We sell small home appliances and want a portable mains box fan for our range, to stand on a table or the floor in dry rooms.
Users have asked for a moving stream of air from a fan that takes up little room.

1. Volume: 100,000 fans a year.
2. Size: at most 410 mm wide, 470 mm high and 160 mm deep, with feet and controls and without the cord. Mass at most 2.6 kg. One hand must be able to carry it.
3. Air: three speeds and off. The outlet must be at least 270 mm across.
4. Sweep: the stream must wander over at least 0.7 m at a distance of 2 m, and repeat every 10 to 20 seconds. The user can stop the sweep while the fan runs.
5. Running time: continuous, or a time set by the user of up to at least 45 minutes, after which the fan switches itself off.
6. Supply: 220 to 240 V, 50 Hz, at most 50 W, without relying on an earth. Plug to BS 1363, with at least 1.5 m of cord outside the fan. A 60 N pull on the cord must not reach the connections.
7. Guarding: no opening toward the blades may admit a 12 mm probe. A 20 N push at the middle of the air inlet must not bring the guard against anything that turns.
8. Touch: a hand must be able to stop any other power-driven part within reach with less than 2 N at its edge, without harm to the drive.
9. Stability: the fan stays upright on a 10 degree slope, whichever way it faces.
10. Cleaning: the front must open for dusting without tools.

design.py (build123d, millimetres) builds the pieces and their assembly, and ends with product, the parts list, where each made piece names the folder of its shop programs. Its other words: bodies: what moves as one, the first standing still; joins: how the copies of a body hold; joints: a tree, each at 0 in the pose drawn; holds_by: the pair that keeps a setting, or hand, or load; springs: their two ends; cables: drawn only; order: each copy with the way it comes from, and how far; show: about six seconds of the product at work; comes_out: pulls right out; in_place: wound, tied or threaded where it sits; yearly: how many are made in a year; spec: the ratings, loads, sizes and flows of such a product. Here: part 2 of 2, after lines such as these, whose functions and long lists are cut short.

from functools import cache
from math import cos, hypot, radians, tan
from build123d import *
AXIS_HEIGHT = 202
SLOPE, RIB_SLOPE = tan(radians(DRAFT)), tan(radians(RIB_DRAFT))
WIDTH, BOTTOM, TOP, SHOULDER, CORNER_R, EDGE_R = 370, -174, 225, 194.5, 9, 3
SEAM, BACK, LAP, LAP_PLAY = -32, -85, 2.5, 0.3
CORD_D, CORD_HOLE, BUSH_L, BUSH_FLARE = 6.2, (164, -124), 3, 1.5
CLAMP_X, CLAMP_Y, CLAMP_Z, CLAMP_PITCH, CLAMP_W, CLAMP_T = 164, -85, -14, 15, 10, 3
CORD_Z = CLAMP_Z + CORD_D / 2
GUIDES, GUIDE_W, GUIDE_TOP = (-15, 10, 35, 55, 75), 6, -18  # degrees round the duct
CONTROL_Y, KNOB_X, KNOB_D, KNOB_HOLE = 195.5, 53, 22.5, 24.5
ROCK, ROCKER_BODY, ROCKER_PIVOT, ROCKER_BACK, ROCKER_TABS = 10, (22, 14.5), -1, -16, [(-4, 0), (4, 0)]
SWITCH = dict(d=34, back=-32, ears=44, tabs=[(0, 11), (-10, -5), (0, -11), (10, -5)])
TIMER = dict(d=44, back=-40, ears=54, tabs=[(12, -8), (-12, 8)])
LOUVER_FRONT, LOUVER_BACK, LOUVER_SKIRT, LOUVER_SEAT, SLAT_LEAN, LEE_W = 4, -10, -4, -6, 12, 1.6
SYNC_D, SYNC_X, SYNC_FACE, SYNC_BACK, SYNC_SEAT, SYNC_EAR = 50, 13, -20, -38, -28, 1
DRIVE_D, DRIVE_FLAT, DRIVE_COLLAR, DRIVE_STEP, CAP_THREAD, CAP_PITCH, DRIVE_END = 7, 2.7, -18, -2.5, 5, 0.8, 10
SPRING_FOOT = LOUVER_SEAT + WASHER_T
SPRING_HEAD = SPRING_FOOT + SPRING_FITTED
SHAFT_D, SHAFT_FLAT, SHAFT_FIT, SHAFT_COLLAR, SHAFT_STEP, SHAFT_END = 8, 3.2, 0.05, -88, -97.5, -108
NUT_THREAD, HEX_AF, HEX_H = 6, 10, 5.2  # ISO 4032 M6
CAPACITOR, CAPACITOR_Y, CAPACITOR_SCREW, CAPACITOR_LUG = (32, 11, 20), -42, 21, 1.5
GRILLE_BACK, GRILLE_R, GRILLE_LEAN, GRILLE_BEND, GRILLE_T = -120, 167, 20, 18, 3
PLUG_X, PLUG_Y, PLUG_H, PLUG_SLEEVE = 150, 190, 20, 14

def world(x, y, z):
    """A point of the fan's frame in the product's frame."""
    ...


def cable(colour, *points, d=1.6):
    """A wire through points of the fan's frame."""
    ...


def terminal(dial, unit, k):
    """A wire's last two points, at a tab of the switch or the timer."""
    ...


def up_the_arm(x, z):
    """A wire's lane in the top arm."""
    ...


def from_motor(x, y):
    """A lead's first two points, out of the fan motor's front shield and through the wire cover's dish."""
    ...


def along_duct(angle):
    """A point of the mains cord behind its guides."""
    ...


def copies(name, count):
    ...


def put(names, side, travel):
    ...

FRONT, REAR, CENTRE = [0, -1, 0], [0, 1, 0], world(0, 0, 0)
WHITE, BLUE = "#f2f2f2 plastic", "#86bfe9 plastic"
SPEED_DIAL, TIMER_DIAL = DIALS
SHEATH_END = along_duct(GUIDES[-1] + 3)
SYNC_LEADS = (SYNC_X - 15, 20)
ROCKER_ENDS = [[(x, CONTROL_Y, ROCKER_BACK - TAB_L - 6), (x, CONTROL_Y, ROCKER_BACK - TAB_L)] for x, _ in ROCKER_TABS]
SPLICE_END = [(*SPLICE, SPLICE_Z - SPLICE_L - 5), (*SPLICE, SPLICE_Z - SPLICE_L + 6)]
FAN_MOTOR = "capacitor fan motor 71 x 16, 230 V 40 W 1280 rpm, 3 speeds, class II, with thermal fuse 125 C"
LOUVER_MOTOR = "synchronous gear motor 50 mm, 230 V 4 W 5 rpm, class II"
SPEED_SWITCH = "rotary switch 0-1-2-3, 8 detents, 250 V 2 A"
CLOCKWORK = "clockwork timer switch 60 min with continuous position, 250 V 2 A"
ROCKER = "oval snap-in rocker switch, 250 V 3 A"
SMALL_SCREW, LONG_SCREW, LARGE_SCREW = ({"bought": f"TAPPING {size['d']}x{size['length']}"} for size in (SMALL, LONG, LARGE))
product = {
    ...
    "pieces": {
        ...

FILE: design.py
        "Fan motor": {"bought": FAN_MOTOR, "finish": "zinc steel", "material": "steel", "grams": 700},
        "Fan motor shaft": {"bought": FAN_MOTOR, "finish": "steel", "material": "steel", "grams": 25, "threads": [
            {"male": True, "d": NUT_THREAD, "pitch": 1, "from": [0, 0, SHAFT_STEP], "to": [0, 0, SHAFT_END]}]},

        "Louver motor": {"bought": LOUVER_MOTOR, "finish": "zinc steel", "material": "steel", "grams": 80},
        "Louver motor shaft": {"bought": LOUVER_MOTOR, "finish": "steel", "material": "steel", "grams": 12, "threads": [
            {"male": True, "d": CAP_THREAD, "pitch": CAP_PITCH, "from": [0, 0, DRIVE_STEP], "to": [0, 0, DRIVE_END]}]},
        "Capacitor": {"bought": "motor run capacitor CBB61 1.2 uF 450 V, safety class S3", "finish": "black plastic", "material": "PBT", "grams": 12},
        "Speed switch": {"bought": SPEED_SWITCH, "finish": WHITE, "material": "PA6", "grams": 14},
        "Speed switch spindle": {"bought": SPEED_SWITCH, "finish": WHITE, "material": "PA6", "grams": 1},
        "Timer": {"bought": CLOCKWORK, "finish": "light grey plastic", "material": "PC", "grams": 35},
        "Timer spindle": {"bought": CLOCKWORK, "finish": "steel", "material": "steel", "grams": 5},
        "Rocker switch": {"bought": ROCKER, "finish": WHITE, "material": "PA6", "grams": 4},
        "Rocker paddle": {"bought": ROCKER, "finish": WHITE, "material": "PA6", "grams": 1},
        "Crimp cap": {"bought": "closed-end crimp connector CE2, 300 V", "finish": WHITE, "material": "PA6", "grams": 1},
        "Cable tie": {"bought": "cable tie 2.5 x 100", "finish": WHITE, "material": "PA6", "grams": 0.2},
        "Plug": {"bought": "BS 1363 plug with 3 A fuse, on 1.8 m round mains cord H05VV-F 2 x 0.75, 6.2 mm across", "finish": WHITE, "material": "PVC", "grams": 50},
        "Clamp screw": LONG_SCREW,
        **dict.fromkeys(["Panel screw", "Control screw", "Louver motor screw", "Capacitor screw"], SMALL_SCREW),
        **dict.fromkeys(["Motor screw", "Cabinet screw", "Grille screw"], LARGE_SCREW),
    },
    "bodies": {
        "frame": ["Front cabinet-1"],
        "rotor": ["Fan motor shaft-1", "Impeller-1", "Impeller nut-1", "Hex nut-1"],
        "drive": ["Louver motor shaft-1", "Coupling-1", "Clutch spring-1", "Clutch washer-1"],
        "cap": ["Louver cap-1", "Cap insert-1"],
        "louver": ["Louver-1"],
        "speed knob": ["Speed switch spindle-1", "Knob-1"],
        "timer knob": ["Timer spindle-1", "Knob-2"],
        "paddle": ["Rocker paddle-1"],
    },
    "joins": [
        ["Cable tie-1", "Crimp cap-1", "tie"],
        ["Cable tie-1", "Front cabinet-1", "tie"],
        ["Rocker switch-1", "Control panel-1", "snap"],
        ["Knob-1", "Speed switch spindle-1", "press"],
        ["Knob-2", "Timer spindle-1", "press"],
        ["Hex nut-1", "Impeller nut-1", "press"],
        ["Cap insert-1", "Louver cap-1", "press"],
    ],
    "joints": [
        {"name": "fan", "type": "hinge", "on": "frame", "moves": "rotor", "at": CENTRE, "axis": REAR},
        {"name": "sweep", "type": "hinge", "on": "frame", "moves": "drive", "at": CENTRE, "axis": REAR},
        {"name": "slip", "type": "hinge", "on": "drive", "moves": "louver", "at": CENTRE, "axis": REAR, "holds_by": ["Coupling-1", "Louver-1"]},
        {"name": "cap", "type": "screw", "on": "drive", "moves": "cap", "at": CENTRE, "axis": FRONT, "pitch": CAP_PITCH,
         "range": [0, 360 * DRIVE_END / CAP_PITCH], "comes_out": True},
        {"name": "speed", "type": "hinge", "on": "frame", "moves": "speed knob", "at": world(*SPEED_DIAL, 0), "axis": REAR,
         "holds_by": ["Speed switch spindle-1", "Speed switch-1"]},
        # The timer stays only at off and at continuous running; from any time, its clockwork runs it back to off
        {"name": "timer", "type": "hinge", "on": "frame", "moves": "timer knob", "at": world(*TIMER_DIAL, 0), "axis": REAR, "range": [-45, 270],
         "holds_by": ["Timer spindle-1", "Timer-1"]},
        {"name": "rocker", "type": "hinge", "on": "frame", "moves": "paddle", "at": world(0, CONTROL_Y, ROCKER_PIVOT), "axis": [0, 0, 1], "range": [0, 2 * ROCK],
         "holds_by": ["Rocker paddle-1", "Rocker switch-1"]},
    ],
    "springs": [{"copy": "Clutch spring-1", "from": ["drive", world(0, 0, SPRING_FOOT)], "to": ["cap", world(0, 0, SPRING_HEAD)]}],
    "cables": [
        cable("white", (PLUG_X, PLUG_H / 2 - AXIS_HEIGHT, PLUG_SLEEVE - 1 - PLUG_Y), (PLUG_X, -188, -150),
              *[(*CORD_HOLE, BACK + step) for step in (-20, -4, 8, 35)], (CLAMP_X, CLAMP_Y - 30, CORD_Z - 9),
              *[(CLAMP_X, CLAMP_Y + step, CORD_Z) for step in (-9, 0, 9)], *map(along_duct, range(GUIDES[0], GUIDES[-1], 10)), SHEATH_END, d=CORD_D),
        # Live: cord, timer, speed switch, the motor's three taps
        cable("brown", SHEATH_END, (30, 169, -26), (38, 172, -44), *terminal(TIMER_DIAL, TIMER, 0)),
        cable("brown", *terminal(TIMER_DIAL, TIMER, 1)[::-1], (20, 206, -48), (-30, 207, -45), *terminal(SPEED_DIAL, SWITCH, 0)),
        *[cable(colour, *from_motor(-24 + 2 * k, 14), (-12 + k, 36, z), *up_the_arm(-1, z), (-20, 172, -38), *terminal(SPEED_DIAL, SWITCH, k))
          for k, (colour, z) in enumerate([("yellow", -21), ("red", -24), ("white", -27)], 1)],
        # Louver motor, through the rocker from the middle tap, which the winding keeps alive at every speed
        cable("red", *terminal(SPEED_DIAL, SWITCH, 2)[::-1], (-38, 186, -49), (-18, 193, -40), *ROCKER_ENDS[0]),
        cable("black", (*SYNC_LEADS, -22), *up_the_arm(1, -21), (3, 182, -28), *ROCKER_ENDS[1]),
        # Neutral: both motors and the cord meet in the crimp cap
        cable("blue", (*SYNC_LEADS, -25), *up_the_arm(1, -24), (4, 172, -36), *SPLICE_END),
        cable("blue", *from_motor(-16, 14), (-6, 36, -27), *up_the_arm(1, -27), (5, 170, -38), *SPLICE_END),
        cable("blue", SHEATH_END, (26, 169, -24), (22, 173, -37), *SPLICE_END),
        # Capacitor
        *[cable("black", *from_motor(x, -22), (x, CAPACITOR_Y + CAPACITOR[1] / 2, SYNC_SEAT - 4)) for x in (-14, -10)],
    ],
    "order": [
        put("Front cabinet-1", REAR, 0),
        put(["Speed switch-1", "Speed switch spindle-1"], REAR, 50),
        put(["Timer-1", "Timer spindle-1"], REAR, 50),
        put(copies("Control screw", 4), REAR, 50),
        put("Control panel-1", FRONT, 30),
        put(copies("Panel screw", 4), REAR, 50),
        put(copies("Knob", 2), FRONT, 30),
        put(["Rocker switch-1", "Rocker paddle-1"], FRONT, 40),
        put(["Louver motor-1", "Louver motor shaft-1"], REAR, 70),
        put("Capacitor-1", REAR, 50),
        put(copies("Louver motor screw", 2) + ["Capacitor screw-1"], REAR, 50),
        put("Wire cover-1", REAR, 40),
        put(["Fan motor-1", "Fan motor shaft-1"], REAR, 50),
        put(copies("Motor screw", 4), REAR, 80),
        put("Cord clamp-1", REAR, 40),
        put(copies("Clamp screw", 2), REAR, 50),
        put("Crimp cap-1", REAR, 40),
        {"put": ["Cable tie-1"], "in_place": "tied"},
        put("Impeller-1", REAR, 80),
        {"group": "nut", "steps": [put("Impeller nut-1", REAR, 0), put("Hex nut-1", REAR, 20)]},
        put("@nut", REAR, 30),
        {"group": "back", "steps": [put("Rear cabinet-1", REAR, 0), put(copies("Foot", 2), [0, -1, -SLOPE], 110)]},
        put("@back", REAR, 150),
        put(copies("Cabinet screw", 6), REAR, 90),
        put("Rear grille-1", REAR, 50),
        put(copies("Grille screw", 4), REAR, 50),
        put("Coupling-1", FRONT, 40),
        put("Louver-1", FRONT, 40),
        put("Clutch washer-1", FRONT, 30),
        put("Clutch spring-1", FRONT, 30),
        {"group": "cap", "steps": [put("Louver cap-1", FRONT, 0), put("Cap insert-1", REAR, 20)]},
        put("@cap", FRONT, 30),
        # The plug comes on the cord, which is threaded through the bush before it is clamped, and slides in it as the back goes on
        put("Plug-1", [0, 0, 1], 30),
    ],
    "show": [
        {"move": {"timer": 180}, "seconds": 0.8},
        {"move": {"speed": 135, "fan": 180}, "seconds": 0.8},
        {"move": {"rocker": 2 * ROCK, "fan": 540}, "seconds": 0.4, "steady": True},
        {"move": {"fan": 4140, "sweep": 120, "timer": 170}, "seconds": 4, "steady": True},
    ],
    "spec": {"volts": 230, "watts": 45, "size": [WIDTH, None, AXIS_HEIGHT + TOP], "grams": 2100,
             "loads": [{"on": "Rear grille-1", "newtons": 20, "way": FRONT, "at": world(0, 0, GRILLE_BACK)}],
             "flows": [{"of": "air", "in": world(100, 0, GRILLE_BACK + 8), "out": world(100, 0, LOUVER_BACK - 3)}]},
}
